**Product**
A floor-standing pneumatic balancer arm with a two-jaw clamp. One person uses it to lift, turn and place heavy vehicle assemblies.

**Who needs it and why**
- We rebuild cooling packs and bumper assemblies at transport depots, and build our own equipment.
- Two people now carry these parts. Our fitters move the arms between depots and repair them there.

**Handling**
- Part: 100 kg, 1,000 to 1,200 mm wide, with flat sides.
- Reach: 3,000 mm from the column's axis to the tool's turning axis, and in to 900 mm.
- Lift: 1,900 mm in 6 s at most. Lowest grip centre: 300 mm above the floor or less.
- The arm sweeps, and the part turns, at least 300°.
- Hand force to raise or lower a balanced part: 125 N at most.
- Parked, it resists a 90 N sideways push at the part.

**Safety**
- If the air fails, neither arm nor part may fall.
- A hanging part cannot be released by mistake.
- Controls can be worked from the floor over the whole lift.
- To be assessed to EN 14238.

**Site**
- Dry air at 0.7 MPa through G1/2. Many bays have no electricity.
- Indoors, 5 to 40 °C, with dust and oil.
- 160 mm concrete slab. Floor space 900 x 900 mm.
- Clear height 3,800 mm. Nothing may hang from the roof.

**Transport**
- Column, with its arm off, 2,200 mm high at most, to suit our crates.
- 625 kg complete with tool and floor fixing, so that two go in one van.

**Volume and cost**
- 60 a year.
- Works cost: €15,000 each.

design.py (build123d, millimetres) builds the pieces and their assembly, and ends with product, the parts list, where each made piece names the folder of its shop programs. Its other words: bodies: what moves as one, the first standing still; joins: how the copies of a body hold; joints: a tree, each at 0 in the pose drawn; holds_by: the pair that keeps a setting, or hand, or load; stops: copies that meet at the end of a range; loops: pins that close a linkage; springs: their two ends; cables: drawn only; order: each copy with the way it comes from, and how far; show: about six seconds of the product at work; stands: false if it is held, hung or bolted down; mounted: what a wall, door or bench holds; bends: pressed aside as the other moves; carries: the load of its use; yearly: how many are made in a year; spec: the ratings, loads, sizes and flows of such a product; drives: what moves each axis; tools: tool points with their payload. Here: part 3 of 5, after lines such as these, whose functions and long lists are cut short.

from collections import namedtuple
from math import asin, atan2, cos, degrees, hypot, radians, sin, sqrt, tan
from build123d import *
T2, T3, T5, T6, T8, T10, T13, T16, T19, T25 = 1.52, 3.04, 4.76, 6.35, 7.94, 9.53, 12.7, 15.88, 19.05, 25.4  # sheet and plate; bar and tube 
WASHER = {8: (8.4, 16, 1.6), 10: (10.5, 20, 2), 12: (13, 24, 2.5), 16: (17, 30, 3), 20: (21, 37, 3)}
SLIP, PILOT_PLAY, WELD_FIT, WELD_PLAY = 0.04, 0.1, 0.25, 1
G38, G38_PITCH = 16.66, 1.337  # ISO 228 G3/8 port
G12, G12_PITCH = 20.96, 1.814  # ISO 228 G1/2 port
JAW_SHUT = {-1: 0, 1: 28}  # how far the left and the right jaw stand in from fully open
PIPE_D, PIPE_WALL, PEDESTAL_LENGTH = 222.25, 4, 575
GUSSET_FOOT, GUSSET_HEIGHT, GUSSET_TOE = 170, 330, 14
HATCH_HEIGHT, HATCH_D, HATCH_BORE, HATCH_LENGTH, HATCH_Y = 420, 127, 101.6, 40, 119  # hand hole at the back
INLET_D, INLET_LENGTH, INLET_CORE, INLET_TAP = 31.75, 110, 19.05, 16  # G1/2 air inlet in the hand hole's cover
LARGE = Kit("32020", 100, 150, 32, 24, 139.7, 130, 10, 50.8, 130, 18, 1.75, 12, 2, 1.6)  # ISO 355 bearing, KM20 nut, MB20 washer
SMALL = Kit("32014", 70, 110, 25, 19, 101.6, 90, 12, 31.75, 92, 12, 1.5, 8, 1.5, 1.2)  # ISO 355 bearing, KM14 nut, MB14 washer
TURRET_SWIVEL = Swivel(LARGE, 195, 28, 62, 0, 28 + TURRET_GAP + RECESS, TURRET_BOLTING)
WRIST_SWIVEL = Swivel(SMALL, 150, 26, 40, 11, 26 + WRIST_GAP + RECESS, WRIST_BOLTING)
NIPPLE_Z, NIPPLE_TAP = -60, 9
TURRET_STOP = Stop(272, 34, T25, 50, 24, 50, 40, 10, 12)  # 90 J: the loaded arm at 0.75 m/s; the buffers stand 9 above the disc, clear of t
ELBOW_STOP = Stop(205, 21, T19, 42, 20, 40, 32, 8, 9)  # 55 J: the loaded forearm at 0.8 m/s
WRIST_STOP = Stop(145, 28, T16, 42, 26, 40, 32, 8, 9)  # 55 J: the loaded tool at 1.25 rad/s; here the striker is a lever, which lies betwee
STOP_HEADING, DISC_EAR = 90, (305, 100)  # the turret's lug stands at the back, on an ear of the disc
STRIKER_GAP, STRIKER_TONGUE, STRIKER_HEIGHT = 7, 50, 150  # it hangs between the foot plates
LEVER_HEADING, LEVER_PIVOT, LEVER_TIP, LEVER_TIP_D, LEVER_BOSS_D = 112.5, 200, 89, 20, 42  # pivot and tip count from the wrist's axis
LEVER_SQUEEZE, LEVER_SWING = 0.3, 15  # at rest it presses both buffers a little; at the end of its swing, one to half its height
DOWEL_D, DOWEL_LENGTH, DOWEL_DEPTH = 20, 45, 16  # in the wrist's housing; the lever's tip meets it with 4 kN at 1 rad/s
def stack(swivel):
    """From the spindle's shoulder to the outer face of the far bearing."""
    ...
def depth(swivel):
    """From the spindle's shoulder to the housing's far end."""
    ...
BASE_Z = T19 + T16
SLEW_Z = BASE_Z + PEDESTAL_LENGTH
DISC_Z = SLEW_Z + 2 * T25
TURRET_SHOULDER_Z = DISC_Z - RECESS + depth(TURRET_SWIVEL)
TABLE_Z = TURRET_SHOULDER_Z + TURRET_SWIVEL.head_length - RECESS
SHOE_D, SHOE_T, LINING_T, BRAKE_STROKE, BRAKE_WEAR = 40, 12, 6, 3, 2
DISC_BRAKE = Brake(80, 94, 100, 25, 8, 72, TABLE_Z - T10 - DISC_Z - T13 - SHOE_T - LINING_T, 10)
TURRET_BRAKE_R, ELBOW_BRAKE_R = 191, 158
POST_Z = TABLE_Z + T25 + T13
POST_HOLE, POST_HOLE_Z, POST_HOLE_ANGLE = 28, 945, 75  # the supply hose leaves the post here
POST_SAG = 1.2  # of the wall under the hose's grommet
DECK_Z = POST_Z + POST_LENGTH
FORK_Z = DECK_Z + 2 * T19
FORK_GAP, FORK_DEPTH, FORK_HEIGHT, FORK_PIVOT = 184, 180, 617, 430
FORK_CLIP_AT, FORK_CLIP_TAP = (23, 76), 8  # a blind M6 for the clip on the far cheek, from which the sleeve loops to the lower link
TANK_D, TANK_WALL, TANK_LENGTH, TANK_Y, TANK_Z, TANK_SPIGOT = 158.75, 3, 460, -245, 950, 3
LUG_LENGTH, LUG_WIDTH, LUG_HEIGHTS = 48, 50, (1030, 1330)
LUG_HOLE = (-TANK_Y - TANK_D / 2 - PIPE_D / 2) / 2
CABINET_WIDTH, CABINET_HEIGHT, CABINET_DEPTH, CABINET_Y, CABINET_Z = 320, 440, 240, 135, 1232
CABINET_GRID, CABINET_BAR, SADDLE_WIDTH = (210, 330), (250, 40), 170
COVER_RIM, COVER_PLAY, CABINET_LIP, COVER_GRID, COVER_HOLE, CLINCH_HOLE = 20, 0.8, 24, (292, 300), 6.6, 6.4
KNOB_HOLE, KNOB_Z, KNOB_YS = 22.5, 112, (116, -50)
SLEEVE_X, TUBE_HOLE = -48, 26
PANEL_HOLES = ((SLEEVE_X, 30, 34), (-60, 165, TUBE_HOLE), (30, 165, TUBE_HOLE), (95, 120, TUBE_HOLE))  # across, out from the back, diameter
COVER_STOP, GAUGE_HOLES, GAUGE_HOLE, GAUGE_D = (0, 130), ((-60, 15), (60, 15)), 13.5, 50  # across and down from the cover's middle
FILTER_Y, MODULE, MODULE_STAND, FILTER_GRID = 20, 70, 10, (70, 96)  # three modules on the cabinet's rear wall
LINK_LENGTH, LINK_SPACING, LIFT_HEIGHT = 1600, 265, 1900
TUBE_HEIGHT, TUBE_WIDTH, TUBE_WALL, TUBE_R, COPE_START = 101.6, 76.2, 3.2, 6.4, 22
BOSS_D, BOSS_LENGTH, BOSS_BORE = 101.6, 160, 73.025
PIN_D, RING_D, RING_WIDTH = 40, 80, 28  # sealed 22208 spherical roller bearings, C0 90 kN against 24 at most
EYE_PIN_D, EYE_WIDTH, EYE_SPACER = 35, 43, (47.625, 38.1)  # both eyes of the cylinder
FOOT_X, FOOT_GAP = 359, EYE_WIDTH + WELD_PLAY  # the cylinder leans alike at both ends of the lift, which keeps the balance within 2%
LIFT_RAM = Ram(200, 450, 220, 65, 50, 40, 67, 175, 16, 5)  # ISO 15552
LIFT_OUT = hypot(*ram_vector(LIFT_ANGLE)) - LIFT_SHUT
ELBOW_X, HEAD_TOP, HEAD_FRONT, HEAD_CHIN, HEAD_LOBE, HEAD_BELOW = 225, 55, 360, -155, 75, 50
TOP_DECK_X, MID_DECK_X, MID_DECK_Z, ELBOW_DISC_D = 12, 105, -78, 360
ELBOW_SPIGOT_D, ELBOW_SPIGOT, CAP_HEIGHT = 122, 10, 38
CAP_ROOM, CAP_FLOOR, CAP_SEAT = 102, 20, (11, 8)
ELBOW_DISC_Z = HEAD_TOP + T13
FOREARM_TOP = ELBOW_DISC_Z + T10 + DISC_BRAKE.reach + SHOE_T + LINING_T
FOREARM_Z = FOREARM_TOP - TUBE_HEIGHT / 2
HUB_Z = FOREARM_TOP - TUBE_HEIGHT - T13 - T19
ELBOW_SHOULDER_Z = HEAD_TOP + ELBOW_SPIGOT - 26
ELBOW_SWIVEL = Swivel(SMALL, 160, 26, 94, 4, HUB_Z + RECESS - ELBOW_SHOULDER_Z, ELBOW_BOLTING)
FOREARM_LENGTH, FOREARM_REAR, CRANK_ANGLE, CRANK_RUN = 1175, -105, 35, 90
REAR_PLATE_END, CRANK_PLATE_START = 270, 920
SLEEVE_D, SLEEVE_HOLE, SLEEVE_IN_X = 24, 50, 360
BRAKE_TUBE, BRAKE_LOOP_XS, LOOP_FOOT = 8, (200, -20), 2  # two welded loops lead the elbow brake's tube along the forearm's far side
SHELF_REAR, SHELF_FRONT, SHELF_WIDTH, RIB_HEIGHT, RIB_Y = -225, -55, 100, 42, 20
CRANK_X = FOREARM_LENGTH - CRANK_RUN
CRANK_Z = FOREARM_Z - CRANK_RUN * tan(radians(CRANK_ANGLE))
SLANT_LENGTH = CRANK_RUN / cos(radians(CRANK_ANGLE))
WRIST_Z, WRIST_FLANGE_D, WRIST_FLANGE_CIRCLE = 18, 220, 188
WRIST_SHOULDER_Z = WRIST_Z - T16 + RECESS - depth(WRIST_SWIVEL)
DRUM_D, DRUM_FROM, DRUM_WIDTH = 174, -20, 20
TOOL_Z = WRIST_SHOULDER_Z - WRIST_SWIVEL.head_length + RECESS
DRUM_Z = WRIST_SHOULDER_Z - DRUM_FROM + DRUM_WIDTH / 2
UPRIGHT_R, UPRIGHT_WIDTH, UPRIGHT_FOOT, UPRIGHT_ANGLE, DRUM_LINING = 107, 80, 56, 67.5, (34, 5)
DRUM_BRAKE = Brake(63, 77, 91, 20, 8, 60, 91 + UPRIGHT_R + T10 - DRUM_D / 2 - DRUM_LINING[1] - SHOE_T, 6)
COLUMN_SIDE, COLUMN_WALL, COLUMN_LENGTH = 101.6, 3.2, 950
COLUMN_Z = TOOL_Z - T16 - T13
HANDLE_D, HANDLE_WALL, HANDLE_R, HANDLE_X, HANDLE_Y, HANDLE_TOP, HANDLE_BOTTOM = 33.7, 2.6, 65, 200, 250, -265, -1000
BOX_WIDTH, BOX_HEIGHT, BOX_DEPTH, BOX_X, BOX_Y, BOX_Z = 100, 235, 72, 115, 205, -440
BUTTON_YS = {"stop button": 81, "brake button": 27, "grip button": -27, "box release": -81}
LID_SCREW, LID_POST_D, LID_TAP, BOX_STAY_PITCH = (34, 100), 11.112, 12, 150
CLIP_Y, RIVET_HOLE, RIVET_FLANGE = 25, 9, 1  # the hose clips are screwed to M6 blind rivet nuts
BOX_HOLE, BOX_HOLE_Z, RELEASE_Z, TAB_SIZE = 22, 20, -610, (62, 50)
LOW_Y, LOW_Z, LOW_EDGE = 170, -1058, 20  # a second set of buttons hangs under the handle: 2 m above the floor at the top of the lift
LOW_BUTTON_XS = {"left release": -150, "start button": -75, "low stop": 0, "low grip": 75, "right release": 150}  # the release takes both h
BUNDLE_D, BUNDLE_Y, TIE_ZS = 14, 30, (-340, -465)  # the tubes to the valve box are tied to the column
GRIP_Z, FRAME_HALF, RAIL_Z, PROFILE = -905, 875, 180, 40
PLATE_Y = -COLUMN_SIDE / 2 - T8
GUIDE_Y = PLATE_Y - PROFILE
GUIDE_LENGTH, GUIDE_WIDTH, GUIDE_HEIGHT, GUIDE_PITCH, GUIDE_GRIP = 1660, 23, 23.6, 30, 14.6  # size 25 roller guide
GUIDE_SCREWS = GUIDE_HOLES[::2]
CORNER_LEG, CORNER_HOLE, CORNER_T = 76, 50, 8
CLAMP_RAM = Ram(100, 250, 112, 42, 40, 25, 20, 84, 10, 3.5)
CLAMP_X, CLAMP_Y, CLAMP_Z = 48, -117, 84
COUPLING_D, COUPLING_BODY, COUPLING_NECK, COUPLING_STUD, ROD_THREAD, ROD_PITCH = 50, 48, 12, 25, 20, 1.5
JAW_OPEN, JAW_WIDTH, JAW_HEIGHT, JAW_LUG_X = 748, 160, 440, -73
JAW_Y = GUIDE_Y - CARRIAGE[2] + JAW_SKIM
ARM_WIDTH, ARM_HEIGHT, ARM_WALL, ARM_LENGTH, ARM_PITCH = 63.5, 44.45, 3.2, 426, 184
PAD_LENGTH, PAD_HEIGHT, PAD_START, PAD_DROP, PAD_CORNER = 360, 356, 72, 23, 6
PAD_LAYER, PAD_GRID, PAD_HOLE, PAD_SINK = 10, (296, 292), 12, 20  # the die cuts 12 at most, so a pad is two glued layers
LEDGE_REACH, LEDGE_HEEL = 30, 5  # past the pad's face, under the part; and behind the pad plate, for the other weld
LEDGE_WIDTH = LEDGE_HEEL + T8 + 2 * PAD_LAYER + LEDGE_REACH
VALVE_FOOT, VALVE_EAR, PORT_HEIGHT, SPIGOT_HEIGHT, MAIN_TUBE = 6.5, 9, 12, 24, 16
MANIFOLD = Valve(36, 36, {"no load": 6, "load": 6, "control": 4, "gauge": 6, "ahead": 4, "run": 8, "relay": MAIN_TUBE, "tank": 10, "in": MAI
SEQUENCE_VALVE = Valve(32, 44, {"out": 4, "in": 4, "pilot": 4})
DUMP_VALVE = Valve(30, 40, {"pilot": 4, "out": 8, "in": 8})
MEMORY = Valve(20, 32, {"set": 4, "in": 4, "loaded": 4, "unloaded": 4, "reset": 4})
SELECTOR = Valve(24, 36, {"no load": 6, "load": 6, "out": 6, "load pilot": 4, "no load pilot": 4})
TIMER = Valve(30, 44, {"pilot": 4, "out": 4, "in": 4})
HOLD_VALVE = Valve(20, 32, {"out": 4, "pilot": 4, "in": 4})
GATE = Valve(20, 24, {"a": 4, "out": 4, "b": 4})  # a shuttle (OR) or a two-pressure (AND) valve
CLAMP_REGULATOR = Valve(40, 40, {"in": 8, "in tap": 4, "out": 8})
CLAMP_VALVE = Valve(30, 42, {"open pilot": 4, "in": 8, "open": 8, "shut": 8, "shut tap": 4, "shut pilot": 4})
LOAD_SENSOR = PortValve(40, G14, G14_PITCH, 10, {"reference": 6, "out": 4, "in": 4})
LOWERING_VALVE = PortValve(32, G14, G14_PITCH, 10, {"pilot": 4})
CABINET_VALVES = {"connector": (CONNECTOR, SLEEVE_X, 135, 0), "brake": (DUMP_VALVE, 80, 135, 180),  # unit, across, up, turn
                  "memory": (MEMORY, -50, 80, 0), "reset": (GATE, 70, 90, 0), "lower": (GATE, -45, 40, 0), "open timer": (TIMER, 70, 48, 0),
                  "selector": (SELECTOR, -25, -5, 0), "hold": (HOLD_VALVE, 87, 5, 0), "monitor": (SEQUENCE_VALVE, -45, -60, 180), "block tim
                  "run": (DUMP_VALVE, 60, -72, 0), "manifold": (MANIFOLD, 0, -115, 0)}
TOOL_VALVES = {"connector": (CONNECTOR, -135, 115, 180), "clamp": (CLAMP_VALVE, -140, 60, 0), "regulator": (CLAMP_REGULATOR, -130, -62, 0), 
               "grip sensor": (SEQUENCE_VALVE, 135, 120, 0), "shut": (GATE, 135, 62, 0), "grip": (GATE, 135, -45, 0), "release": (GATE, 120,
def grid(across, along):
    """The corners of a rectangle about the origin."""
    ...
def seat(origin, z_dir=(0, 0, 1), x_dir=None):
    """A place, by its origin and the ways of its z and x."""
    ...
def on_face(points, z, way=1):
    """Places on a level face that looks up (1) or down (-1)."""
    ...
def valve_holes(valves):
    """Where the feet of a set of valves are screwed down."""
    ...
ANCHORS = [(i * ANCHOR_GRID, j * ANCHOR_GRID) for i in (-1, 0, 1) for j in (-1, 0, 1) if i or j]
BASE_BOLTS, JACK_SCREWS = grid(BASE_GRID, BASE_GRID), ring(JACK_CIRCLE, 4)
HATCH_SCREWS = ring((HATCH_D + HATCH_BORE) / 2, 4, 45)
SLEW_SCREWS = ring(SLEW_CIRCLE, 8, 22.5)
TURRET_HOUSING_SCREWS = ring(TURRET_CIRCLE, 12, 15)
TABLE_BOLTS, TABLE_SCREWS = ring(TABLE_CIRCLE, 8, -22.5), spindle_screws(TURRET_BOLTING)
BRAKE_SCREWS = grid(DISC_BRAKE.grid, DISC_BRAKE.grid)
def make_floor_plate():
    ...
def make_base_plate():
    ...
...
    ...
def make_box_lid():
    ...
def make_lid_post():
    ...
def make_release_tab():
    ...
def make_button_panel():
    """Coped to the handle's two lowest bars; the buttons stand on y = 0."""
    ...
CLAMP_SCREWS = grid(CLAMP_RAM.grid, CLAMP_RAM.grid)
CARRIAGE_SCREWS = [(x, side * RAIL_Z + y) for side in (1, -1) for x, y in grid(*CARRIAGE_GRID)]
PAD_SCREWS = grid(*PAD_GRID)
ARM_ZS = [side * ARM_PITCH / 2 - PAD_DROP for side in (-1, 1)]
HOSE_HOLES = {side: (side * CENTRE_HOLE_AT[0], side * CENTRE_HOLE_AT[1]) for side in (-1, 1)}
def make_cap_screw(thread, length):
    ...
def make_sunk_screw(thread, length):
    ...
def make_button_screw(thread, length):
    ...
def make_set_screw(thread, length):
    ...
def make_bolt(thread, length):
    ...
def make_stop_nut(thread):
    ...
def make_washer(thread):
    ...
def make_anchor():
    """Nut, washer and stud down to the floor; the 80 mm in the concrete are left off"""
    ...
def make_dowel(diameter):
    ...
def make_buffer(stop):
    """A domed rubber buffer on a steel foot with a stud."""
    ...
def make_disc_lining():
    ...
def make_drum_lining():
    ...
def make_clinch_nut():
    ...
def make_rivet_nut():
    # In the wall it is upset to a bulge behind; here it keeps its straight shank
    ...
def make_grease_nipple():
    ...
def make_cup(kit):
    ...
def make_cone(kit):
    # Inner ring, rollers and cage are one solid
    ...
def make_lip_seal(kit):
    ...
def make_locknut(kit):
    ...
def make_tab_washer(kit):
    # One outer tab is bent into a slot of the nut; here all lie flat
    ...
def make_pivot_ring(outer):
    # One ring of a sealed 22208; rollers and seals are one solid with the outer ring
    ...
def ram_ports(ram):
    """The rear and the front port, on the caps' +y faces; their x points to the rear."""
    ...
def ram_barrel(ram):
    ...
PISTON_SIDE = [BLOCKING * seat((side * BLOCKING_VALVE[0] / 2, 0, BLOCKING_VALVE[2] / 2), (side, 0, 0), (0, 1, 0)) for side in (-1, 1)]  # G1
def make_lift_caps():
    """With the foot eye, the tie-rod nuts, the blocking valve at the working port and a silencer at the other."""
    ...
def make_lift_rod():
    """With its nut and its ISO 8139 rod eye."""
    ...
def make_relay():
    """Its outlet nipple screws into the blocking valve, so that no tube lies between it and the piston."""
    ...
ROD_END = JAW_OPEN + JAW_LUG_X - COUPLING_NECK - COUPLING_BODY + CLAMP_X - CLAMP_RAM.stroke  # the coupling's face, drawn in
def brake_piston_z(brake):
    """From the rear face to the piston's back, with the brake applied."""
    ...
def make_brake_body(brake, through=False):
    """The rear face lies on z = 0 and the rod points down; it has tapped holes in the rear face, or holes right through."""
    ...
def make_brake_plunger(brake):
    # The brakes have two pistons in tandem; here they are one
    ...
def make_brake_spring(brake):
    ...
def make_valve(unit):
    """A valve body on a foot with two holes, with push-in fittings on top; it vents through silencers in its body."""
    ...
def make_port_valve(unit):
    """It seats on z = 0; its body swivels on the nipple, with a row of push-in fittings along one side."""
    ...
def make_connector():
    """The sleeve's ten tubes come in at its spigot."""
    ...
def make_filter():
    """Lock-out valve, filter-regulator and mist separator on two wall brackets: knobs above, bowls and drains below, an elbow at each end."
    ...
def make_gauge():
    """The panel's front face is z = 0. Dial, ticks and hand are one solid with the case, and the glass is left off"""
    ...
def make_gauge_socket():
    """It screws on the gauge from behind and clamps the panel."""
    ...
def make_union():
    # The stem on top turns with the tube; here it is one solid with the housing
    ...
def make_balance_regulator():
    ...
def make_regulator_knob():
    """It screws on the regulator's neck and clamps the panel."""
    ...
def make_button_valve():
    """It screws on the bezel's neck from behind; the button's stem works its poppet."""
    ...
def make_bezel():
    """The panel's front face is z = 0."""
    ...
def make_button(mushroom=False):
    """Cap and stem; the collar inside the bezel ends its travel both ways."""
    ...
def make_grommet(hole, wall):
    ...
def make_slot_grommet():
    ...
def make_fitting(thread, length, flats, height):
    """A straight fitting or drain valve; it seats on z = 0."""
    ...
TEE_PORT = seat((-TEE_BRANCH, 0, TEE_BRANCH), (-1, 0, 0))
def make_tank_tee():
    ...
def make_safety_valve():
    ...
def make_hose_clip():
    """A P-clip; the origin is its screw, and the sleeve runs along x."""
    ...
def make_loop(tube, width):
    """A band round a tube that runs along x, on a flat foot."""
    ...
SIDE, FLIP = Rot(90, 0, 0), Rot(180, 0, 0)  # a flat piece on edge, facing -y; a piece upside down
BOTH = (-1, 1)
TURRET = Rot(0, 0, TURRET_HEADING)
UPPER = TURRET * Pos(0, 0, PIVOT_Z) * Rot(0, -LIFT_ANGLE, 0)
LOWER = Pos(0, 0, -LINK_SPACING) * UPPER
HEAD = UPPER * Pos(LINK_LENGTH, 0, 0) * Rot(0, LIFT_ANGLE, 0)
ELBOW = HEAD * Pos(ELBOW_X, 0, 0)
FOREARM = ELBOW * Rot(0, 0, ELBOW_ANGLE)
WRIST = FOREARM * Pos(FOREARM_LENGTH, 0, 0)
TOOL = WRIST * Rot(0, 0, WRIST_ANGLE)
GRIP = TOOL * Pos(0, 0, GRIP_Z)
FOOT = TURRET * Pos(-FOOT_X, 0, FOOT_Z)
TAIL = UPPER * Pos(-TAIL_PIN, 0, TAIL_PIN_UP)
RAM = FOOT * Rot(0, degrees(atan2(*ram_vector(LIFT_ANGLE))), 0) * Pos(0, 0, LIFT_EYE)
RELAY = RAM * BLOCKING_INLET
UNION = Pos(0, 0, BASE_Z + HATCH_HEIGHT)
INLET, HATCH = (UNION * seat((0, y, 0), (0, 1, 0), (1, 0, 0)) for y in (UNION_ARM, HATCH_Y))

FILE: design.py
TANK = TURRET * Pos(0, TANK_Y, TANK_Z)
TANK_ENDS = [TANK * FLIP, TANK * Pos(0, 0, TANK_LENGTH)]
TEE = TANK_ENDS[1] * Pos(0, 0, T13 - TANK_SPIGOT)
CABINET = TURRET * seat((0, CABINET_Y, CABINET_Z), (0, 1, 0), (-1, 0, 0))
PANELS = [CABINET * Pos(0, side * (CABINET_HEIGHT + T2) / 2, 0) * SIDE for side in BOTH]
REGULATORS = [CABINET * seat((T2 - CABINET_WIDTH / 2, y, KNOB_Z), (-1, 0, 0), (0, 1, 0)) for y in KNOB_YS]
VALVE_FACE = CABINET * Pos(0, 0, T2 + T6)
LID = CABINET * Pos(0, 0, CABINET_DEPTH + T2) * FLIP
GAUGES = [LID * Pos(*at) * FLIP for at in GAUGE_HOLES]
FILTER = CABINET * seat((CABINET_WIDTH / 2, FILTER_Y, CABINET_DEPTH / 2), (1, 0, 0), (0, 0, -1))
CENTRE = GRIP * Pos(0, -COLUMN_SIDE / 2, 0) * SIDE
IN_CABINET = {name: VALVE_FACE * Pos(x, y) * Rot(0, 0, turn) for name, (_, x, y, turn) in CABINET_VALVES.items()}
ON_TOOL = {name: CENTRE * Pos(x, y) * Rot(0, 0, turn) * FLIP for name, (_, x, y, turn) in TOOL_VALVES.items()}
BOX = TOOL * seat((BOX_X, BOX_Y, BOX_Z), (0, 1, 0), (-1, 0, 0))
TAB = TOOL * seat((HANDLE_D / 2 + TAB_SIZE[0] / 2 - HANDLE_X, HANDLE_Y, RELEASE_Z), (0, 1, 0), (1, 0, 0))
LOW_PANEL = TOOL * seat((0, LOW_Y, LOW_Z), (0, 1, 0), (-1, 0, 0))
Button = namedtuple("Button", "body place panel")  # the place lies on the back of the panel
BUTTONS = {**{name: Button("tool", BOX * Pos(0, y, BOX_DEPTH) * Rot(0, 0, 90), T3) for name, y in BUTTON_YS.items()},
           **{name: Button("tool", LOW_PANEL * Pos(-x, 0, 0), T5) for name, x in LOW_BUTTON_XS.items()},
           "handle release": Button("tool", TAB * Pos(6, 0, 0), T3), "cabinet stop": Button("turret", LID * Pos(*COVER_STOP, T2) * FLIP * Rot(0, 0, 90), T2)}
STOPPING, LATCHING = ("stop button", "cabinet stop", "low stop"), ("brake button",)
SPRUNG = ("grip button", "box release", "handle release", "start button", "low grip", "left release", "right release")

# Each swivel: its fixed and its turning body, each with a place at the spindle's shoulder.
SWIVELS = [(TURRET_SWIVEL, "pedestal", Rot(0, 0, STOP_HEADING) * Pos(0, 0, TURRET_SHOULDER_Z), "turret", TURRET * Pos(0, 0, TURRET_SHOULDER_Z)),
           (ELBOW_SWIVEL, "head", ELBOW * Pos(0, 0, ELBOW_SHOULDER_Z), "forearm", FOREARM * Pos(0, 0, ELBOW_SHOULDER_Z)),
           (WRIST_SWIVEL, "forearm", WRIST * Rot(0, 0, LEVER_HEADING) * Pos(0, 0, WRIST_SHOULDER_Z) * FLIP, "tool", TOOL * Pos(0, 0, WRIST_SHOULDER_Z) * FLIP)]
HOUSINGS, SPINDLES = [row[2] for row in SWIVELS], [row[4] for row in SWIVELS]
HUB = FOREARM * Pos(0, 0, HUB_Z + T19) * FLIP
TOOL_FLANGE = TOOL * Pos(0, 0, TOOL_Z - T16)
STOP_LUGS = [(TURRET_STOP, "pedestal", Rot(0, 0, STOP_HEADING) * Pos(TURRET_STOP.radius, 0, DISC_Z + T13) * SIDE),
             (ELBOW_STOP, "head", ELBOW * Pos(-ELBOW_STOP.radius, 0, ELBOW_DISC_Z) * SIDE)]
EAR = TOOL_FLANGE * Rot(0, 0, LEVER_HEADING)
LEVER_POST = EAR * Pos(LEVER_PIVOT, 0, 0)
LUG_APART = WRIST_STOP.striker / 2 + WRIST_STOP.height - LEVER_SQUEEZE + WRIST_STOP.lug / 2
WRIST_LUGS = [EAR * seat((WRIST_STOP.radius, side * LUG_APART, T16), (0, -side, 0), (side, 0, 0)) for side in BOTH]
UPRIGHT = TOOL * Rot(0, 0, UPRIGHT_ANGLE) * seat((UPRIGHT_R, 0, DRUM_Z), (1, 0, 0), (0, 1, 0))
BRAKES = [(DISC_BRAKE, "turret", "turret brake", TURRET * Pos(TURRET_BRAKE_R, 0, TABLE_Z - T10)),
          (DISC_BRAKE, "forearm", "elbow brake", FOREARM * Pos(-ELBOW_BRAKE_R, 0, FOREARM_TOP)),
          (DRUM_BRAKE, "tool", "wrist brake", UPRIGHT * Pos(0, 0, T10 + DRUM_BRAKE.length) * Rot(0, 0, -90))]
SHOES = [(body, place * Pos(0, 0, -brake.reach - SHOE_T)) for brake, _, body, place in BRAKES]

# Each pivot: the link, the body of its pin, and a place whose z runs along the pin.
PIVOTS = [("upper link", "turret", UPPER * SIDE), ("upper link", "head", HEAD * SIDE), ("lower link", "turret", LOWER * SIDE), ("lower link", "head", HEAD * Pos(0, 0, -LINK_SPACING) * SIDE)]
EYES = [("upper link", TAIL * SIDE, TAIL_WIDTH), ("turret", FOOT * SIDE, FOOT_WIDTH)]
SLANT = FOREARM * Pos(CRANK_X, 0, FOREARM_Z) * Rot(0, CRANK_ANGLE, 0)
RIVET_NUTS = ([("lower link", LOWER * Pos(x, 0, -TUBE_HEIGHT / 2) * Rot(0, 180, 0)) for x in LINK_CLIP_X]
              + [("tool", TOOL * seat((-COLUMN_SIDE / 2, CLIP_Y, z), (-1, 0, 0), (0, 0, -1))) for z in COLUMN_CLIP_Z])

JAW_BODY = {-1: "left jaw", 1: "right jaw"}
JAW_X = {side: side * (JAW_OPEN - JAW_SHUT[side]) for side in BOTH}
JAWS = {side: GRIP * Pos(JAW_X[side], JAW_Y, 0) for side in BOTH}
CLAMPS = {side: GRIP * seat((-side * CLAMP_X, CLAMP_Y, -side * CLAMP_Z), (side, 0, 0), (0, 1, 0)) for side in BOTH}
RODS = {side: CLAMPS[side] * Pos(0, 0, CLAMP_RAM.stroke - JAW_SHUT[side]) for side in BOTH}
PADS = {side: JAWS[side] * seat((-side * ARM_WIDTH / 2, -T13 - PAD_START - PAD_LENGTH / 2, -PAD_DROP), (-side, 0, 0), (0, 1, 0)) for side in BOTH}
# The front port feeds the chamber that grips.
BANJOS, CHECKS = ({side: CLAMPS[side] * ram_ports(CLAMP_RAM)[front] for side in BOTH} for front in (0, 1))
SENSORS = {side: CLAMPS[side] * Pos(CLAMP_RAM.grid / 2, CLAMP_RAM.grid / 2, CLAMP_RAM.cap + CLAMP_RAM.piston / 2) for side in BOTH}
PROFILE_Y = PLATE_Y - PROFILE / 2
GUIDES = [GRIP * Pos(0, GUIDE_Y, way * RAIL_Z) * SIDE for way in (1, -1)]
CORNERS = [GRIP * seat((i * (FRAME_HALF - PROFILE), PROFILE_Y, k * (RAIL_Z - PROFILE / 2)), (0, -i * k, 0), (-i, 0, 0)) for k in (1, -1) for i in BOTH]
CORNER_LEGS = [corner * leg for leg in (seat((CORNER_HOLE, 0, 0), (0, 1, 0), (1, 0, 0)), seat((0, CORNER_HOLE, 0), (1, 0, 0), (0, 1, 0))) for corner in CORNERS]


def on(body, *places):
    return [(body, place) for place in places]


def over(frame, points, z=0, way=1):
    """Places on a face of a frame."""
    return [frame * place for place in on_face(points, z, way)]


def lifted(copies, z):
    return [(body, place * Pos(0, 0, z)) for body, place in copies]


def ends(place, length):
    """Two places, half the length to each side, looking outward."""
    return [place * Pos(0, 0, length / 2), place * FLIP * Pos(0, 0, length / 2)]


def bearings(rows, turning):
    return [(row[3 if turning else 1], row[4 if turning else 2] * place) for row in rows for width in [row[0].kit.width]
            for place in (Pos(0, 0, -width), Pos(0, 0, -width - row[0].gap) * FLIP)]


def on_jaws(places):
    return [(JAW_BODY[side], place) for side in BOTH for place in places(side)]


def buffers(stop, body, place):
    return on(body, *ends(place * Pos(0, stop.z), stop.lug))


def buttons(which):
    return [(name, BUTTONS[name].place * Pos(0, 0, BUTTONS[name].panel)) for name in which]


def bezels(which):
    return [(BUTTONS[name].body, place) for name, place in buttons(which)]


def button_valves(which):
    return [(BUTTONS[name].body, BUTTONS[name].place) for name in which]


CHEEKS = [TURRET * Pos(0, side * (FORK_GAP + T13) / 2, FORK_Z) * SIDE for side in BOTH]
CLIPS = lifted(RIVET_NUTS, RIVET_FLANGE) + on("turret", CHEEKS[1] * seat((*FORK_CLIP_AT, -T13 / 2), (0, 0, -1), (0, 1, 0)))
BRAKE_LOOPS = [FOREARM * seat((x, TUBE_WIDTH / 2 + T6, FOREARM_Z), (0, 1, 0), (-1, 0, 0)) for x in BRAKE_LOOP_XS]
TIES = [TOOL * seat((COLUMN_SIDE / 2, BUNDLE_Y, z), (1, 0, 0), (0, 0, 1)) for z in TIE_ZS]
TABLE_WASHERS = on("turret", *over(TURRET, TABLE_BOLTS, POST_Z))
FLANGE_WASHERS = on("forearm", *over(WRIST, WRIST_BOLTS, WRIST_Z + T16)) + on("tool", *over(TOOL, TOOL_BOLTS, COLUMN_Z, -1))
PIN_WASHERS = [(body, end) for _, body, place in PIVOTS for end in ends(place, FORK_WIDTH)]
EYE_WASHERS = [(body, end) for body, place, width in EYES for end in ends(place, width)]
PAD_WASHERS = on_jaws(lambda side: over(PADS[side], PAD_SCREWS, T8 + PAD_LAYER))
ARMS = on_jaws(lambda side: [JAWS[side] * Pos(0, -T13, z) * SIDE for z in ARM_ZS])
LUGS = [TURRET * seat((0, -PIPE_D / 2, z), (1, 0, 0), (0, -1, 0)) for z in LUG_HEIGHTS]

PLACES = {
    "Floor plate": on("pedestal", Pos()),
    "Floor anchor": on("pedestal", *on_face(ANCHORS, T19)),
    "Base plate": on("pedestal", Pos(0, 0, T19)),
    "Base washer": on("pedestal", *on_face(BASE_BOLTS, BASE_Z)),
    "Base bolt": on("pedestal", *on_face(BASE_BOLTS, BASE_Z + WASHER[16][2])),
    "Jack screw": on("pedestal", *on_face(JACK_SCREWS, T19 + 20)),
    "Pedestal tube": on("pedestal", Pos(0, 0, BASE_Z) * Rot(0, 0, 90)),
    "Stiffening ring": on("pedestal", Pos(0, 0, BASE_Z + GUSSET_HEIGHT - T10 / 2)),
    "Hatch collar": on("pedestal", HATCH * Pos(0, 0, -HATCH_LENGTH)),
    "Hatch cover": on("pedestal", HATCH),

    "Hatch screw": on("pedestal", *over(HATCH, HATCH_SCREWS, T6)),
    "Inlet socket": on("pedestal", INLET),
    "Inlet fitting": on("pedestal", INLET * Pos(0, 0, INLET_LENGTH)),
    "Rotary union": on("pedestal", UNION),
    "Base gusset": on("pedestal", *[Rot(0, 0, angle) * Pos(PIPE_D / 2, 0, BASE_Z) * SIDE for angle in range(45, 360, 90)]),
    "Pedestal flange": on("pedestal", Pos(0, 0, SLEW_Z)),
    "Slewing flange": on("pedestal", Pos(0, 0, SLEW_Z + T25)),
    "Turret housing": on("pedestal", HOUSINGS[0]),
    "Turret housing screw": on("pedestal", *on_face(TURRET_HOUSING_SCREWS, SLEW_Z + T25, -1)),
    "Turret disc": on("pedestal", Rot(0, 0, STOP_HEADING) * Pos(0, 0, DISC_Z)),
    "Turret lug": [STOP_LUGS[0][1:]],
    "Turret buffer": buffers(*STOP_LUGS[0]),
    "Slewing screw": on("pedestal", *on_face(SLEW_SCREWS, DISC_Z + T13)),
    "Turret spindle": on("turret", SPINDLES[0]),
    "Turret bearing cup": bearings(SWIVELS[:1], False),
    "Turret bearing cone": bearings(SWIVELS[:1], True),
    "Turret seal": on("pedestal", HOUSINGS[0] * Pos(0, 0, TURRET_SWIVEL.mouth)),
    "Turret tab washer": on("turret", SPINDLES[0] * Pos(0, 0, -stack(TURRET_SWIVEL) - LARGE.tab)),
    "Turret locknut": on("turret", SPINDLES[0] * Pos(0, 0, -stack(TURRET_SWIVEL) - LARGE.tab) * FLIP),
    "Grease nipple": [(body, place * seat((swivel.outside / 2, 0, NIPPLE_Z), (1, 0, 0))) for swivel, body, place, _, _ in SWIVELS],
    "Turret table": on("turret", TURRET * Pos(0, 0, TABLE_Z + T25) * FLIP),
    "Table screw": on("turret", *over(TURRET, TABLE_SCREWS, TABLE_Z + T25)),
    "Table washer": TABLE_WASHERS,
    "Bracket bolt": lifted(TABLE_WASHERS[:2], WASHER[12][2]),
    "Table bolt": lifted(TABLE_WASHERS[2:], WASHER[12][2]),
    "Table nut": on("turret", *over(TURRET, TABLE_BOLTS[:2], TABLE_Z - T10, -1), *over(TURRET, TABLE_BOLTS[2:], TABLE_Z, -1)),
    "Brake bracket": on("turret", TURRET * Pos(0, 0, TABLE_Z - T10)),
    "Turret brake screw": on("turret", *over(BRAKES[0][3], BRAKE_SCREWS, T10)),
    "Disc brake body": [(body, place) for _, body, _, place in BRAKES[:2]],
    "Disc brake plunger": [(body, place) for _, _, body, place in BRAKES[:2]],
    "Disc brake spring": [(body, place * Pos(0, 0, -brake_piston_z(brake))) for brake, body, _, place in BRAKES[:2]],
    "Drum brake body": on("tool", BRAKES[2][3]),
    "Drum brake plunger": on("wrist brake", BRAKES[2][3]),
    "Drum brake spring": on("tool", BRAKES[2][3] * Pos(0, 0, -brake_piston_z(DRUM_BRAKE))),
    "Brake shoe": SHOES,
    "Disc lining": lifted(SHOES[:2], -LINING_T),
    "Drum lining": on("wrist brake", TOOL * Rot(0, 0, UPRIGHT_ANGLE + 180) * Pos(-DRUM_D / 2 - DRUM_LINING[1], 0, DRUM_Z)),

    "Post flange": on("turret", TURRET * Pos(0, 0, TABLE_Z + T25)),
    "Post": on("turret", TURRET * Pos(0, 0, POST_Z) * Rot(0, 0, POST_HOLE_ANGLE)),
    "Post grommet": on("turret", TURRET * Rot(0, 0, POST_HOLE_ANGLE) * seat(((PIPE_D - PIPE_WALL - POST_SAG) / 2, 0, POST_HOLE_Z), (1, 0, 0))),
    "Post cap": on("turret", TURRET * Pos(0, 0, DECK_Z)),
    "Foot plate": on("turret", *[FOOT * Pos(0, side * (FOOT_GAP + T16) / 2, 0) * SIDE for side in BOTH]),
    "Striker": on("turret", TURRET * seat((-TURRET_STOP.radius, 0, DISC_Z + T13 + STRIKER_GAP), (1, 0, 0), (0, 1, 0))),
    "Fork base": on("turret", TURRET * Pos(0, 0, DECK_Z + T19)),
    "Fork cheek": on("turret", *CHEEKS),
    "Fork roof": on("turret", TURRET * Pos(0, 0, FORK_Z + FORK_HEIGHT)),
    "Fork screw": on("turret", *over(TURRET, DECK_SCREWS, FORK_Z)),
    "Tank shell": on("turret", TANK),
    "Tank end": on("turret", *TANK_ENDS),
    "Tank drain": on("turret", TANK_ENDS[0] * Pos(0, 0, T13 - TANK_SPIGOT)),
    "Tank tee": on("turret", TEE),
    "Safety valve": on("turret", TEE * TEE_PORT),
    "Tank lug": on("turret", *LUGS, *[lug * Pos(2 * LUG_HOLE, 0, 0) * Rot(0, 180, 0) for lug in LUGS]),
    "Tank bolt": on("turret", *[lug * Pos(LUG_HOLE, 0, T6) for lug in LUGS]),
    "Tank nut": on("turret", *[lug * Pos(LUG_HOLE, 0, -T6) * FLIP for lug in LUGS]),
    "Cabinet saddle": on("turret", *[TURRET * Pos(0, 0, CABINET_Z + side * CABINET_GRID[1] / 2) for side in BOTH]),
    "Cabinet bar": on("turret", *[CABINET * Pos(0, side * CABINET_GRID[1] / 2, -T10) for side in BOTH]),
    "Cabinet wrap": on("turret", CABINET),
    "Cabinet panel": on("turret", *PANELS),
    "Cabinet cover": on("turret", LID),
    "Gauge": on("turret", *GAUGES),
    "Gauge socket": on("turret", *[gauge * Pos(0, 0, -T2) * FLIP for gauge in GAUGES]),
    "Cover nut": on("turret", *over(CABINET, grid(*COVER_GRID), CABINET_DEPTH - T2, -1)),
    "Cover screw": on("turret", *over(CABINET, grid(*COVER_GRID), CABINET_DEPTH + T2)),
    "Sleeve grommet": on("turret", *[panel * Pos(*PANEL_HOLES[0][:2]) for panel in PANELS]),
    "Tube grommet": on("turret", *[panel * Pos(x, y) for panel in PANELS for x, y, _ in PANEL_HOLES[1:]]),
    "Valve plate": on("turret", CABINET * Pos(0, 0, T2)),
    "Cabinet screw": on("turret", *over(VALVE_FACE, CABINET_SCREWS)),
    "Filter regulator": on("turret", FILTER),
    "Filter nut": on("turret", *over(FILTER, FILTER_SCREWS, -T2, -1)),
    "Filter screw": on("turret", *over(FILTER, FILTER_SCREWS, VALVE_FOOT)),
    "Relay": on("lift barrel", RELAY),
    "Manifold": on("turret", IN_CABINET["manifold"]),
    "Supply monitor": on("turret", IN_CABINET["monitor"]),
    "Load sensor": on("lift barrel", RAM * PISTON_SIDE[0]),
    "Lowering valve": on("lift barrel", RAM * PISTON_SIDE[1]),
    "Dump valve": on("turret", IN_CABINET["run"], IN_CABINET["brake"]),
    "Memory valve": on("turret", IN_CABINET["memory"]),
    "Two-pressure valve": on("turret", IN_CABINET["lower"]),
    "Pilot valve": on("turret", IN_CABINET["selector"]),
    "Delay valve": on("turret", IN_CABINET["block timer"], IN_CABINET["open timer"]),
    "Cabinet connector": on("turret", IN_CABINET["connector"]),
    "Tool connector": on("tool", ON_TOOL["connector"]),
    "Clamp valve": on("tool", ON_TOOL["clamp"]),
    "Clamp regulator": on("tool", ON_TOOL["regulator"]),
    "Grip sensor": on("tool", ON_TOOL["grip sensor"]),
    "Hold valve": on("turret", IN_CABINET["hold"]),
    "Shuttle valve": on("turret", IN_CABINET["reset"]) + on("tool", *[ON_TOOL[name] for name in ("start", "shut", "grip", "release")]),
    "Valve screw": on("turret", *over(VALVE_FACE, valve_holes(CABINET_VALVES), VALVE_FOOT)) + on("tool", *over(CENTRE, valve_holes(TOOL_VALVES), -VALVE_FOOT, -1)),
    "Balance regulator": on("turret", *REGULATORS),
    "Regulator knob": lifted(on("turret", *REGULATORS), T2),

    "Link tube": on("upper link", UPPER) + on("lower link", LOWER),
    "Link boss": [(link, place) for link, _, place in PIVOTS],
    "Tail plate": on("upper link", *[UPPER * Pos(0, side * (TUBE_WIDTH + T10) / 2, 0) * SIDE for side in BOTH]),
    "Tail tie": on("upper link", UPPER * SIDE * Pos(*TIE_AT)),
    "Pivot bearing outer": [(link, end) for link, _, place in PIVOTS for end in ends(place, BOSS_LENGTH - 2 * RING_WIDTH)],
    "Pivot bearing inner": [(body, end) for _, body, place in PIVOTS for end in ends(place, BOSS_LENGTH - 2 * RING_WIDTH)],
    "Pivot sleeve": [(body, place * Pos(0, 0, RING_WIDTH - BOSS_LENGTH / 2)) for _, body, place in PIVOTS],
    "Pivot spacer": [(body, end) for _, body, place in PIVOTS for end in ends(place, BOSS_LENGTH)],
    "Pivot pin": [(body, place) for _, body, place in PIVOTS],
    "Pin washer": PIN_WASHERS,
    "Pin screw": lifted(PIN_WASHERS, T6),
    "Lift cylinder caps": on("lift barrel", RAM),
    "Lift cylinder barrel": on("lift barrel", RAM),
    "Lift cylinder rod": on("lift rod", RAM * Pos(0, 0, LIFT_OUT)),
    "Tail pin": on("upper link", TAIL * SIDE),
    "Foot pin": on("turret", FOOT * SIDE),
    "Eye spacer": on("upper link", *ends(TAIL * SIDE, EYE_WIDTH + WELD_PLAY / 2)),
    "Eye washer": EYE_WASHERS,
    "Eye screw": lifted(EYE_WASHERS, T6),

    "Head cheek": on("head", *[HEAD * Pos(0, side * (FORK_GAP + T13) / 2, 0) * SIDE for side in BOTH]),
    "Top deck": on("head", ELBOW * Pos(0, 0, HEAD_TOP)),
    "Middle deck": on("head", ELBOW * Pos(0, 0, MID_DECK_Z)),
    "Elbow lug": [STOP_LUGS[1][1:]],
    "Elbow buffer": buffers(*STOP_LUGS[1]),
    "Elbow housing": on("head", HOUSINGS[1]),
    "Elbow disc": on("head", ELBOW * Pos(0, 0, ELBOW_DISC_Z)),
    "Elbow screw": on("head", *over(ELBOW, ELBOW_SCREWS, ELBOW_DISC_Z + T10)),
    "Elbow cap": on("head", HOUSINGS[1] * Pos(0, 0, -depth(ELBOW_SWIVEL))),
    "Cap screw": on("head", *over(HOUSINGS[1], CAP_SCREWS, CAP_SEAT[1] - CAP_HEIGHT - depth(ELBOW_SWIVEL), -1)),
    "Elbow spindle": on("forearm", SPINDLES[1]),
    "Arm bearing cup": bearings(SWIVELS[1:], False),
    "Arm bearing cone": bearings(SWIVELS[1:], True),
    "Arm seal": [(body, place * Pos(0, 0, swivel.mouth)) for swivel, body, place, _, _ in SWIVELS[1:]],
    "Arm tab washer": [(body, place * Pos(0, 0, -stack(swivel) - SMALL.tab)) for swivel, _, _, body, place in SWIVELS[1:]],
    "Arm locknut": [(body, place * Pos(0, 0, -stack(swivel) - SMALL.tab) * FLIP) for swivel, _, _, body, place in SWIVELS[1:]],
    "Elbow hub": on("forearm", HUB),
    "Hub screw": on("forearm", *over(HUB, SPINDLE_SCREWS, 0, -1)),

    "Forearm foot": on("forearm", FOREARM * Pos(0, 0, HUB_Z + T19)),
    "Foot screw": on("forearm", *over(FOREARM, HUB_SCREWS, HUB_Z + T19 + T13)),
    "Forearm tube": on("forearm", FOREARM * Pos(FOREARM_REAR, 0, FOREARM_Z)),
    "Crank slant": on("forearm", SLANT),
    "Crank stub": on("forearm", WRIST * Pos(0, 0, CRANK_Z) * Rot(0, 90, 0)),
    "Slot grommet": on("forearm", FOREARM * Pos(SLEEVE_IN_X, 0, FOREARM_Z - (TUBE_HEIGHT - TUBE_WALL) / 2) * FLIP),
    "Arm grommet": on("forearm", SLANT * Pos(SLANT_LENGTH / 2, 0, (TUBE_HEIGHT - TUBE_WALL) / 2)),
    "Rear side plate": on("forearm", *ends(FOREARM * Pos((FOREARM_REAR + REAR_PLATE_END) / 2, 0, FOREARM_Z) * SIDE, TUBE_WIDTH)),
    "Crank side plate": on("forearm", *[FOREARM * Pos(0, side * (TUBE_WIDTH + T6) / 2, 0) * SIDE for side in BOTH]),
    "Forearm cap": on("forearm", FOREARM * seat((FOREARM_REAR, 0, FOREARM_Z), (-1, 0, 0), (0, 0, 1))),
    "Brake shelf": on("forearm", FOREARM * Pos(0, 0, FOREARM_TOP)),
    "Shelf rib": on("forearm", *[FOREARM * Pos(0, side * RIB_Y, FOREARM_TOP + T10) * SIDE for side in BOTH]),
    "Elbow brake screw": on("forearm", *over(FOREARM, SHELF_SCREWS, FOREARM_TOP + T10)),
    "Brake tube loop": on("forearm", *BRAKE_LOOPS),
    "Forearm flange": on("forearm", WRIST * Pos(0, 0, WRIST_Z)),
    "Wrist flange": on("forearm", WRIST * Pos(0, 0, WRIST_Z) * FLIP),
    "Wrist screw": on("forearm", *over(WRIST, WRIST_SCREWS, WRIST_Z)),
    "Wrist housing": on("forearm", HOUSINGS[2]),
    "Arm dowel": on("forearm", HOUSINGS[2] * DOWEL_SEAT * Pos(0, 0, -DOWEL_DEPTH)),
    "Wrist spindle": on("tool", SPINDLES[2]),
    "Wrist bolt": on("forearm", *over(WRIST, WRIST_BOLTS, WRIST_Z - T16, -1)),
    "Column bolt": on("tool", *over(TOOL, TOOL_BOLTS, TOOL_Z)),
    "Flange washer": FLANGE_WASHERS,
    "Flange nut": lifted(FLANGE_WASHERS, WASHER[10][2]),
    "Tool flange": on("tool", TOOL_FLANGE),
    "Tool flange screw": on("tool", *over(TOOL_FLANGE, TOOL_SCREWS, 0, -1)),
    "Wrist lug": on("tool", *WRIST_LUGS),
    "Wrist buffer": on("tool", *[lug * Pos(0, WRIST_STOP.z, WRIST_STOP.lug / 2) for lug in WRIST_LUGS]),
    "Lever post": on("tool", LEVER_POST),
    "Stop lever": on("stop lever", LEVER_POST * Pos(0, 0, LEVER_SEAT)),
    "Lever washer": on("tool", LEVER_POST * Pos(0, 0, LEVER_POST_LENGTH)),
    "Lever screw": on("tool", LEVER_POST * Pos(0, 0, LEVER_POST_LENGTH + WASHER[12][2])),
    "Brake upright": on("tool", UPRIGHT),
    "Wrist brake screw": on("tool", *over(BRAKES[2][3], UPRIGHT_SCREWS)),

    "Column flange": on("tool", TOOL * Pos(0, 0, COLUMN_Z)),
    "Drop column": on("tool", TOOL * Pos(0, 0, COLUMN_Z - COLUMN_LENGTH)),
    "Column cap": on("tool", TOOL * Pos(0, 0, COLUMN_Z - COLUMN_LENGTH) * FLIP),
    "Handle": on("tool", TOOL),
    "Handle stay": on("tool", TOOL * seat((0, COLUMN_SIDE / 2, HANDLE_TOP), (1, 0, 0), (0, 1, 0))),
    "Box stay": on("tool", *[TOOL * Pos(BOX_X + BOX_WIDTH / 2, HANDLE_Y, BOX_Z + side * BOX_STAY_PITCH / 2) for side in BOTH]),
    "Valve box": on("tool", BOX),
    "Box grommet": on("tool", *[BOX * seat((0, side * (BOX_HEIGHT - T2) / 2, BOX_HOLE_Z), (0, side, 0)) for side in BOTH]),
    "Lid post": on("tool", *over(BOX, LID_SCREWS, T2)),
    "Box lid": on("tool", BOX * Pos(0, 0, BOX_DEPTH)),
    "Lid screw": on("tool", *over(BOX, LID_SCREWS, BOX_DEPTH + T3)),
    "Release tab": on("tool", TAB),
    "Button panel": on("tool", LOW_PANEL),
    "Stop valve": button_valves(STOPPING),
    "Stop bezel": bezels(STOPPING),
    "Stop button": buttons(STOPPING),
    "Latch bezel": bezels(LATCHING),
    "Latch button": buttons(LATCHING),
    "Button valve": button_valves(LATCHING + SPRUNG),
    "Button bezel": bezels(SPRUNG),
    "Push button": buttons(SPRUNG),
    "Rivet nut": RIVET_NUTS,
    "Hose clip": CLIPS,
    "Clip screw": lifted(CLIPS[:-1], 4),
    "Fork clip screw": lifted(CLIPS[-1:], 4),
    "Cable tie": on("tool", *TIES),

    "Centre plate": on("tool", CENTRE),
    "Plate grommet": on("tool", *over(CENTRE, HOSE_HOLES.values(), T8 / 2)),
    "Clamp bracket": on("tool", *[CLAMPS[side] * Pos(0, 0, -T13 / 2) * Rot(0, 0, 180) for side in BOTH]),
    "Clamp rib": on("tool", *[GRIP * seat((-side * (CLAMP_X + T13), PLATE_Y, -side * CLAMP_Z), (0, 0, side), (-side, 0, 0)) for side in BOTH]),
    "Rail": on("tool", *[GRIP * seat((0, PROFILE_Y, way * RAIL_Z), (1, 0, 0), (0, 1, 0)) for way in (1, -1)]),
    "Rail nut": on("tool", *over(CENTRE, CENTRE_HOLES, T8, -1)),
    "Rail washer": on("tool", *over(CENTRE, CENTRE_HOLES, 0, -1)),
    "Rail screw": on("tool", *over(CENTRE, CENTRE_HOLES, -WASHER[8][2], -1)),
    "End post": on("tool", *[GRIP * Pos(side * (FRAME_HALF - PROFILE / 2), PROFILE_Y, 0) for side in BOTH]),
    "Profile cap": on("tool", *[end for side in BOTH for end in ends(GRIP * Pos(side * (FRAME_HALF - PROFILE / 2), PROFILE_Y, 0), 2 * RAIL_Z + PROFILE)]),
    "Corner bracket": on("tool", *CORNERS),
    "Corner nut": on("tool", *CORNER_LEGS),
    "Corner washer": lifted(on("tool", *CORNER_LEGS), CORNER_T),
    "Corner screw": lifted(on("tool", *CORNER_LEGS), CORNER_T + WASHER[8][2]),
    "Guide": on("tool", *GUIDES),
    "Guide nut": on("tool", *[guide * Pos(x, 0, 0) for guide in GUIDES for x in GUIDE_SCREWS]),
    "Guide screw": on("tool", *[guide * Pos(x, 0, GUIDE_GRIP) for guide in GUIDES for x in GUIDE_SCREWS]),
    "Carriage": on_jaws(lambda side: [guide * Pos(JAW_X[side], 0, 0) for guide in GUIDES]),
    "Clamp cylinder caps": on("tool", *CLAMPS.values()),
    "Clamp cylinder barrel": on("tool", *CLAMPS.values()),
    "Clamp cylinder screw": on("tool", *[place for side in BOTH for place in over(CLAMPS[side], CLAMP_SCREWS, -T13, -1)]),
    "Check valve": on("tool", *CHECKS.values()),
    "Banjo fitting": on("tool", *BANJOS.values()),
    "Stroke sensor": on("tool", *SENSORS.values()),
    "Clamp cylinder rod": on_jaws(lambda side: [RODS[side]]),
    "Jam nut": on_jaws(lambda side: [RODS[side] * Pos(0, 0, ROD_END - 10)]),
    "Coupling": on_jaws(lambda side: [RODS[side] * Pos(0, 0, ROD_END)]),
    "Jaw lug": on_jaws(lambda side: [RODS[side] * Pos(0, 0, ROD_END + COUPLING_BODY + COUPLING_NECK + T25 / 2)]),
    "Jaw plate": on_jaws(lambda side: [JAWS[side] * SIDE]),
    "Carriage screw": on_jaws(lambda side: over(JAWS[side] * SIDE, CARRIAGE_SCREWS, T13)),
    "Jaw arm": ARMS,
    "Arm cap": lifted(ARMS, ARM_LENGTH),
    "Outer gusset": on_jaws(lambda side: [JAWS[side] * seat((side * ARM_WIDTH / 2, -T13, z), (0, 0, -side), (side, 0, 0)) for z in ARM_ZS]),
    "Inner gusset": on_jaws(lambda side: [JAWS[side] * seat((-side * ARM_WIDTH / 2, -T13, z), (0, 0, side), (-side, 0, 0)) for z in ARM_ZS]),
    "Pad plate": on_jaws(lambda side: [PADS[side]]),
    "Ledge": on_jaws(lambda side: [JAWS[side] * Pos(side * (LEDGE_HEEL - (ARM_WIDTH + LEDGE_WIDTH) / 2), -T13 - PAD_START - PAD_LENGTH / 2, -PAD_DROP - PAD_HEIGHT / 2 - T6)]),
    "Pad backing": on_jaws(lambda side: [PADS[side] * Pos(0, 0, T8)]),
    "Pad": on_jaws(lambda side: [PADS[side] * Pos(0, 0, T8 + PAD_LAYER)]),
    "Pad sleeve": lifted(PAD_WASHERS, -PAD_LAYER),
    "Pad washer": PAD_WASHERS,
    "Pad screw": lifted(PAD_WASHERS, WASHER[8][2]),
}


def placed(name, piece):
    return [place * piece for _, place in PLACES[name]]


if __name__ == "__main__":
    assembly = Compound(children=[
        *placed("Floor plate", make_floor_plate()),  # Floor plate
        *placed("Floor anchor", make_anchor()),  # Floor anchor
        *placed("Base plate", make_base_plate()),  # Base plate
        *placed("Base washer", make_washer(16)),  # Base washer
        *placed("Base bolt", make_bolt(16, 35)),  # Base bolt
        *placed("Jack screw", make_set_screw(16, 20)),  # Jack screw
        *placed("Pedestal tube", make_pedestal_tube()),  # Pedestal tube
        *placed("Stiffening ring", make_stiffening_ring()),  # Stiffening ring
        *placed("Hatch collar", make_hatch_collar()),  # Hatch collar
        *placed("Hatch cover", make_hatch_cover()),  # Hatch cover
        *placed("Hatch screw", make_cap_screw(6, 16)),  # Hatch screw
        *placed("Inlet socket", make_inlet_socket()),  # Inlet socket
        *placed("Inlet fitting", make_fitting(G12, 11, 27, 26)),  # Inlet fitting
        *placed("Rotary union", make_union()),  # Rotary union
        *placed("Base gusset", make_base_gusset()),  # Base gusset
        *placed("Pedestal flange", make_pedestal_flange()),  # Pedestal flange
        *placed("Slewing flange", make_slewing_flange()),  # Slewing flange
        *placed("Turret housing", make_turret_housing()),  # Turret housing
        *placed("Turret housing screw", make_cap_screw(10, 40)),  # Turret housing screw
        *placed("Turret disc", make_turret_disc()),  # Turret disc
        *placed("Turret lug", make_turret_lug()),  # Turret lug
        *placed("Turret buffer", make_buffer(TURRET_STOP)),  # Turret buffer
        *placed("Slewing screw", make_sunk_screw(12, 60)),  # Slewing screw
        *placed("Turret spindle", make_turret_spindle()),  # Turret spindle
        *placed("Turret bearing cup", make_cup(LARGE)),  # Turret bearing cup
        *placed("Turret bearing cone", make_cone(LARGE)),  # Turret bearing cone
        *placed("Turret seal", make_lip_seal(LARGE)),  # Turret seal
        *placed("Turret tab washer", make_tab_washer(LARGE)),  # Turret tab washer
        *placed("Turret locknut", make_locknut(LARGE)),  # Turret locknut
        *placed("Grease nipple", make_grease_nipple()),  # Grease nipple
        *placed("Turret table", make_turret_table()),  # Turret table
        *placed("Table screw", make_cap_screw(16, 45)),  # Table screw
        *placed("Table washer", make_washer(12)),  # Table washer
        *placed("Bracket bolt", make_bolt(12, 70)),  # Bracket bolt
        *placed("Table bolt", make_bolt(12, 60)),  # Table bolt
        *placed("Table nut", make_stop_nut(12)),  # Table nut
        *placed("Brake bracket", make_brake_bracket()),  # Brake bracket
        *placed("Turret brake screw", make_sunk_screw(8, 20)),  # Turret brake screw
        *placed("Disc brake body", make_brake_body(DISC_BRAKE)),  # Disc brake body
        *placed("Disc brake plunger", make_brake_plunger(DISC_BRAKE)),  # Disc brake plunger
        *placed("Disc brake spring", make_brake_spring(DISC_BRAKE)),  # Disc brake spring
        *placed("Drum brake body", make_brake_body(DRUM_BRAKE, through=True)),  # Drum brake body
        *placed("Drum brake plunger", make_brake_plunger(DRUM_BRAKE)),  # Drum brake plunger
        *placed("Drum brake spring", make_brake_spring(DRUM_BRAKE)),  # Drum brake spring
        *placed("Brake shoe", make_brake_shoe()),  # Brake shoe
        *placed("Disc lining", make_disc_lining()),  # Disc lining
        *placed("Drum lining", make_drum_lining()),  # Drum lining
        *placed("Post flange", make_post_flange()),  # Post flange
        *placed("Post", make_post()),  # Post
        *placed("Post grommet", make_grommet(POST_HOLE, PIPE_WALL + POST_SAG)),  # Post grommet
        *placed("Post cap", make_post_cap()),  # Post cap

        *placed("Foot plate", make_foot_plate()),  # Foot plate
        *placed("Striker", make_striker()),  # Striker
        *placed("Fork base", make_fork_base()),  # Fork base
        *placed("Fork cheek", make_fork_cheek()),  # Fork cheek
        *placed("Fork roof", make_fork_roof()),  # Fork roof
        *placed("Fork screw", make_cap_screw(16, 35)),  # Fork screw
        *placed("Tank shell", make_tank_shell()),  # Tank shell
        *placed("Tank end", make_tank_end()),  # Tank end
        *placed("Tank drain", make_fitting(G38, 9, 20, 16)),  # Tank drain
        *placed("Tank tee", make_tank_tee()),  # Tank tee
        *placed("Safety valve", make_safety_valve()),  # Safety valve
        *placed("Tank lug", make_tank_lug()),  # Tank lug
        *placed("Tank bolt", make_bolt(10, 30)),  # Tank bolt
        *placed("Tank nut", make_stop_nut(10)),  # Tank nut
        *placed("Cabinet saddle", make_cabinet_saddle()),  # Cabinet saddle
        *placed("Cabinet bar", make_cabinet_bar()),  # Cabinet bar
        *placed("Cabinet wrap", make_cabinet_wrap()),  # Cabinet wrap
        *placed("Cabinet panel", make_cabinet_panel()),  # Cabinet panel
        *placed("Cabinet cover", make_cabinet_cover()),  # Cabinet cover
        *placed("Gauge", make_gauge()),  # Gauge
        *placed("Gauge socket", make_gauge_socket()),  # Gauge socket
        *placed("Cover nut", make_clinch_nut()),  # Cover nut
        *placed("Cover screw", make_button_screw(5, 10)),  # Cover screw
        *placed("Sleeve grommet", make_grommet(PANEL_HOLES[0][2], T2)),  # Sleeve grommet
        *placed("Tube grommet", make_grommet(TUBE_HOLE, T2)),  # Tube grommet
        *placed("Valve plate", make_valve_plate()),  # Valve plate
        *placed("Cabinet screw", make_cap_screw(8, 16)),  # Cabinet screw
        *placed("Filter regulator", make_filter()),  # Filter regulator
        *placed("Filter nut", make_clinch_nut()),  # Filter nut
        *placed("Filter screw", make_cap_screw(5, 12)),  # Filter screw
        *placed("Relay", make_relay()),  # Relay
        *placed("Manifold", make_valve(MANIFOLD)),  # Manifold
        *placed("Supply monitor", make_valve(SEQUENCE_VALVE)),  # Supply monitor
        *placed("Load sensor", make_port_valve(LOAD_SENSOR)),  # Load sensor
        *placed("Lowering valve", make_port_valve(LOWERING_VALVE)),  # Lowering valve
        *placed("Dump valve", make_valve(DUMP_VALVE)),  # Dump valve
        *placed("Memory valve", make_valve(MEMORY)),  # Memory valve
        *placed("Two-pressure valve", make_valve(GATE)),  # Two-pressure valve
        *placed("Pilot valve", make_valve(SELECTOR)),  # Pilot valve
        *placed("Delay valve", make_valve(TIMER)),  # Delay valve
        *placed("Cabinet connector", make_connector()),  # Cabinet connector
        *placed("Tool connector", make_connector()),  # Tool connector
        *placed("Clamp valve", make_valve(CLAMP_VALVE)),  # Clamp valve
        *placed("Clamp regulator", make_valve(CLAMP_REGULATOR)),  # Clamp regulator
        *placed("Grip sensor", make_valve(SEQUENCE_VALVE)),  # Grip sensor
        *placed("Hold valve", make_valve(HOLD_VALVE)),  # Hold valve
        *placed("Shuttle valve", make_valve(GATE)),  # Shuttle valve
        *placed("Valve screw", make_cap_screw(5, 12)),  # Valve screw
        *placed("Balance regulator", make_balance_regulator()),  # Balance regulator
        *placed("Regulator knob", make_regulator_knob()),  # Regulator knob
        *placed("Link tube", make_link_tube()),  # Link tube
        *placed("Link boss", make_link_boss()),  # Link boss
        *placed("Tail plate", make_tail_plate()),  # Tail plate
        *placed("Tail tie", make_tail_tie()),  # Tail tie
        *placed("Pivot bearing outer", make_pivot_ring(True)),  # Pivot bearing outer
        *placed("Pivot bearing inner", make_pivot_ring(False)),  # Pivot bearing inner
        *placed("Pivot sleeve", make_pivot_sleeve()),  # Pivot sleeve
        *placed("Pivot spacer", make_pivot_spacer()),  # Pivot spacer
        *placed("Pivot pin", make_pivot_pin()),  # Pivot pin
        *placed("Pin washer", make_pin_washer()),  # Pin washer
        *placed("Pin screw", make_cap_screw(12, 25)),  # Pin screw
        *placed("Lift cylinder caps", make_lift_caps()),  # Lift cylinder caps
        *placed("Lift cylinder barrel", ram_barrel(LIFT_RAM)),  # Lift cylinder barrel
        *placed("Lift cylinder rod", make_lift_rod()),  # Lift cylinder rod
        *placed("Tail pin", make_tail_pin()),  # Tail pin
        *placed("Foot pin", make_foot_pin()),  # Foot pin
        *placed("Eye spacer", make_eye_spacer()),  # Eye spacer
        *placed("Eye washer", make_eye_washer()),  # Eye washer
        *placed("Eye screw", make_cap_screw(10, 20)),  # Eye screw
        *placed("Head cheek", make_head_cheek()),  # Head cheek
        *placed("Top deck", make_top_deck()),  # Top deck
        *placed("Middle deck", make_middle_deck()),  # Middle deck
        *placed("Elbow lug", make_elbow_lug()),  # Elbow lug
        *placed("Elbow buffer", make_buffer(ELBOW_STOP)),  # Elbow buffer
        *placed("Elbow housing", make_elbow_housing()),  # Elbow housing
        *placed("Elbow disc", make_elbow_disc()),  # Elbow disc
        *placed("Elbow screw", make_sunk_screw(10, 40)),  # Elbow screw
        *placed("Elbow cap", make_elbow_cap()),  # Elbow cap
        *placed("Cap screw", make_cap_screw(6, 40)),  # Cap screw
        *placed("Elbow spindle", make_elbow_spindle()),  # Elbow spindle
        *placed("Arm bearing cup", make_cup(SMALL)),  # Arm bearing cup
        *placed("Arm bearing cone", make_cone(SMALL)),  # Arm bearing cone
        *placed("Arm seal", make_lip_seal(SMALL)),  # Arm seal
        *placed("Arm tab washer", make_tab_washer(SMALL)),  # Arm tab washer
        *placed("Arm locknut", make_locknut(SMALL)),  # Arm locknut
        *placed("Elbow hub", make_elbow_hub()),  # Elbow hub
        *placed("Hub screw", make_cap_screw(12, 35)),  # Hub screw
        *placed("Forearm foot", make_forearm_foot()),  # Forearm foot
        *placed("Foot screw", make_cap_screw(10, 30)),  # Foot screw
        *placed("Forearm tube", make_forearm_tube()),  # Forearm tube
        *placed("Crank slant", make_crank_slant()),  # Crank slant
        *placed("Crank stub", make_crank_stub()),  # Crank stub
        *placed("Slot grommet", make_slot_grommet()),  # Slot grommet
        *placed("Arm grommet", make_grommet(SLEEVE_HOLE, TUBE_WALL)),  # Arm grommet
        *placed("Rear side plate", make_rear_side_plate()),  # Rear side plate
        *placed("Crank side plate", make_crank_side_plate()),  # Crank side plate
        *placed("Forearm cap", make_forearm_cap()),  # Forearm cap
        *placed("Brake shelf", make_brake_shelf()),  # Brake shelf
        *placed("Shelf rib", make_shelf_rib()),  # Shelf rib
        *placed("Elbow brake screw", make_cap_screw(8, 20)),  # Elbow brake screw
        *placed("Brake tube loop", make_loop(BRAKE_TUBE, 12)),  # Brake tube loop
        *placed("Forearm flange", make_forearm_flange()),  # Forearm flange
        *placed("Wrist flange", make_wrist_flange()),  # Wrist flange
        *placed("Wrist screw", make_sunk_screw(8, 30)),  # Wrist screw
        *placed("Wrist housing", make_wrist_housing()),  # Wrist housing
        *placed("Arm dowel", make_dowel(DOWEL_D)),  # Arm dowel
        *placed("Wrist spindle", make_wrist_spindle()),  # Wrist spindle
        *placed("Wrist bolt", make_bolt(10, 50)),  # Wrist bolt
        *placed("Column bolt", make_bolt(10, 45)),  # Column bolt
        *placed("Flange washer", make_washer(10)),  # Flange washer
        *placed("Flange nut", make_stop_nut(10)),  # Flange nut
        *placed("Tool flange", make_tool_flange()),  # Tool flange
        *placed("Tool flange screw", make_sunk_screw(10, 30)),  # Tool flange screw
        *placed("Wrist lug", make_wrist_lug()),  # Wrist lug
        *placed("Wrist buffer", make_buffer(WRIST_STOP)),  # Wrist buffer
        *placed("Lever post", make_lever_post()),  # Lever post
        *placed("Stop lever", make_stop_lever()),  # Stop lever
        *placed("Lever washer", make_washer(12)),  # Lever washer
        *placed("Lever screw", make_cap_screw(12, 20)),  # Lever screw
        *placed("Brake upright", make_brake_upright()),  # Brake upright
        *placed("Wrist brake screw", make_cap_screw(8, 100)),  # Wrist brake screw
        *placed("Column flange", make_column_flange()),  # Column flange
        *placed("Drop column", make_drop_column()),  # Drop column
        *placed("Column cap", make_column_cap()),  # Column cap
        *placed("Handle", make_handle()),  # Handle
        *placed("Handle stay", make_handle_stay()),  # Handle stay
        *placed("Box stay", make_box_stay()),  # Box stay
        *placed("Valve box", make_valve_box()),  # Valve box
        *placed("Box grommet", make_grommet(BOX_HOLE, T2)),  # Box grommet
        *placed("Lid post", make_lid_post()),  # Lid post
        *placed("Box lid", make_box_lid()),  # Box lid
        *placed("Lid screw", make_button_screw(5, 12)),  # Lid screw
        *placed("Release tab", make_release_tab()),  # Release tab
        *placed("Button panel", make_button_panel()),  # Button panel
        *placed("Stop valve", make_button_valve()),  # Stop valve
        *placed("Stop bezel", make_bezel()),  # Stop bezel
        *placed("Stop button", make_button(mushroom=True)),  # Stop button
        *placed("Latch bezel", make_bezel()),  # Latch bezel
        *placed("Latch button", make_button()),  # Latch button
        *placed("Button valve", make_button_valve()),  # Button valve
        *placed("Button bezel", make_bezel()),  # Button bezel
        *placed("Push button", make_button()),  # Push button
        *placed("Rivet nut", make_rivet_nut()),  # Rivet nut
        *placed("Hose clip", make_hose_clip()),  # Hose clip
        *placed("Clip screw", make_button_screw(6, 20)),  # Clip screw
        *placed("Fork clip screw", make_button_screw(6, 10)),  # Fork clip screw
        *placed("Cable tie", make_loop(BUNDLE_D, 5)),  # Cable tie
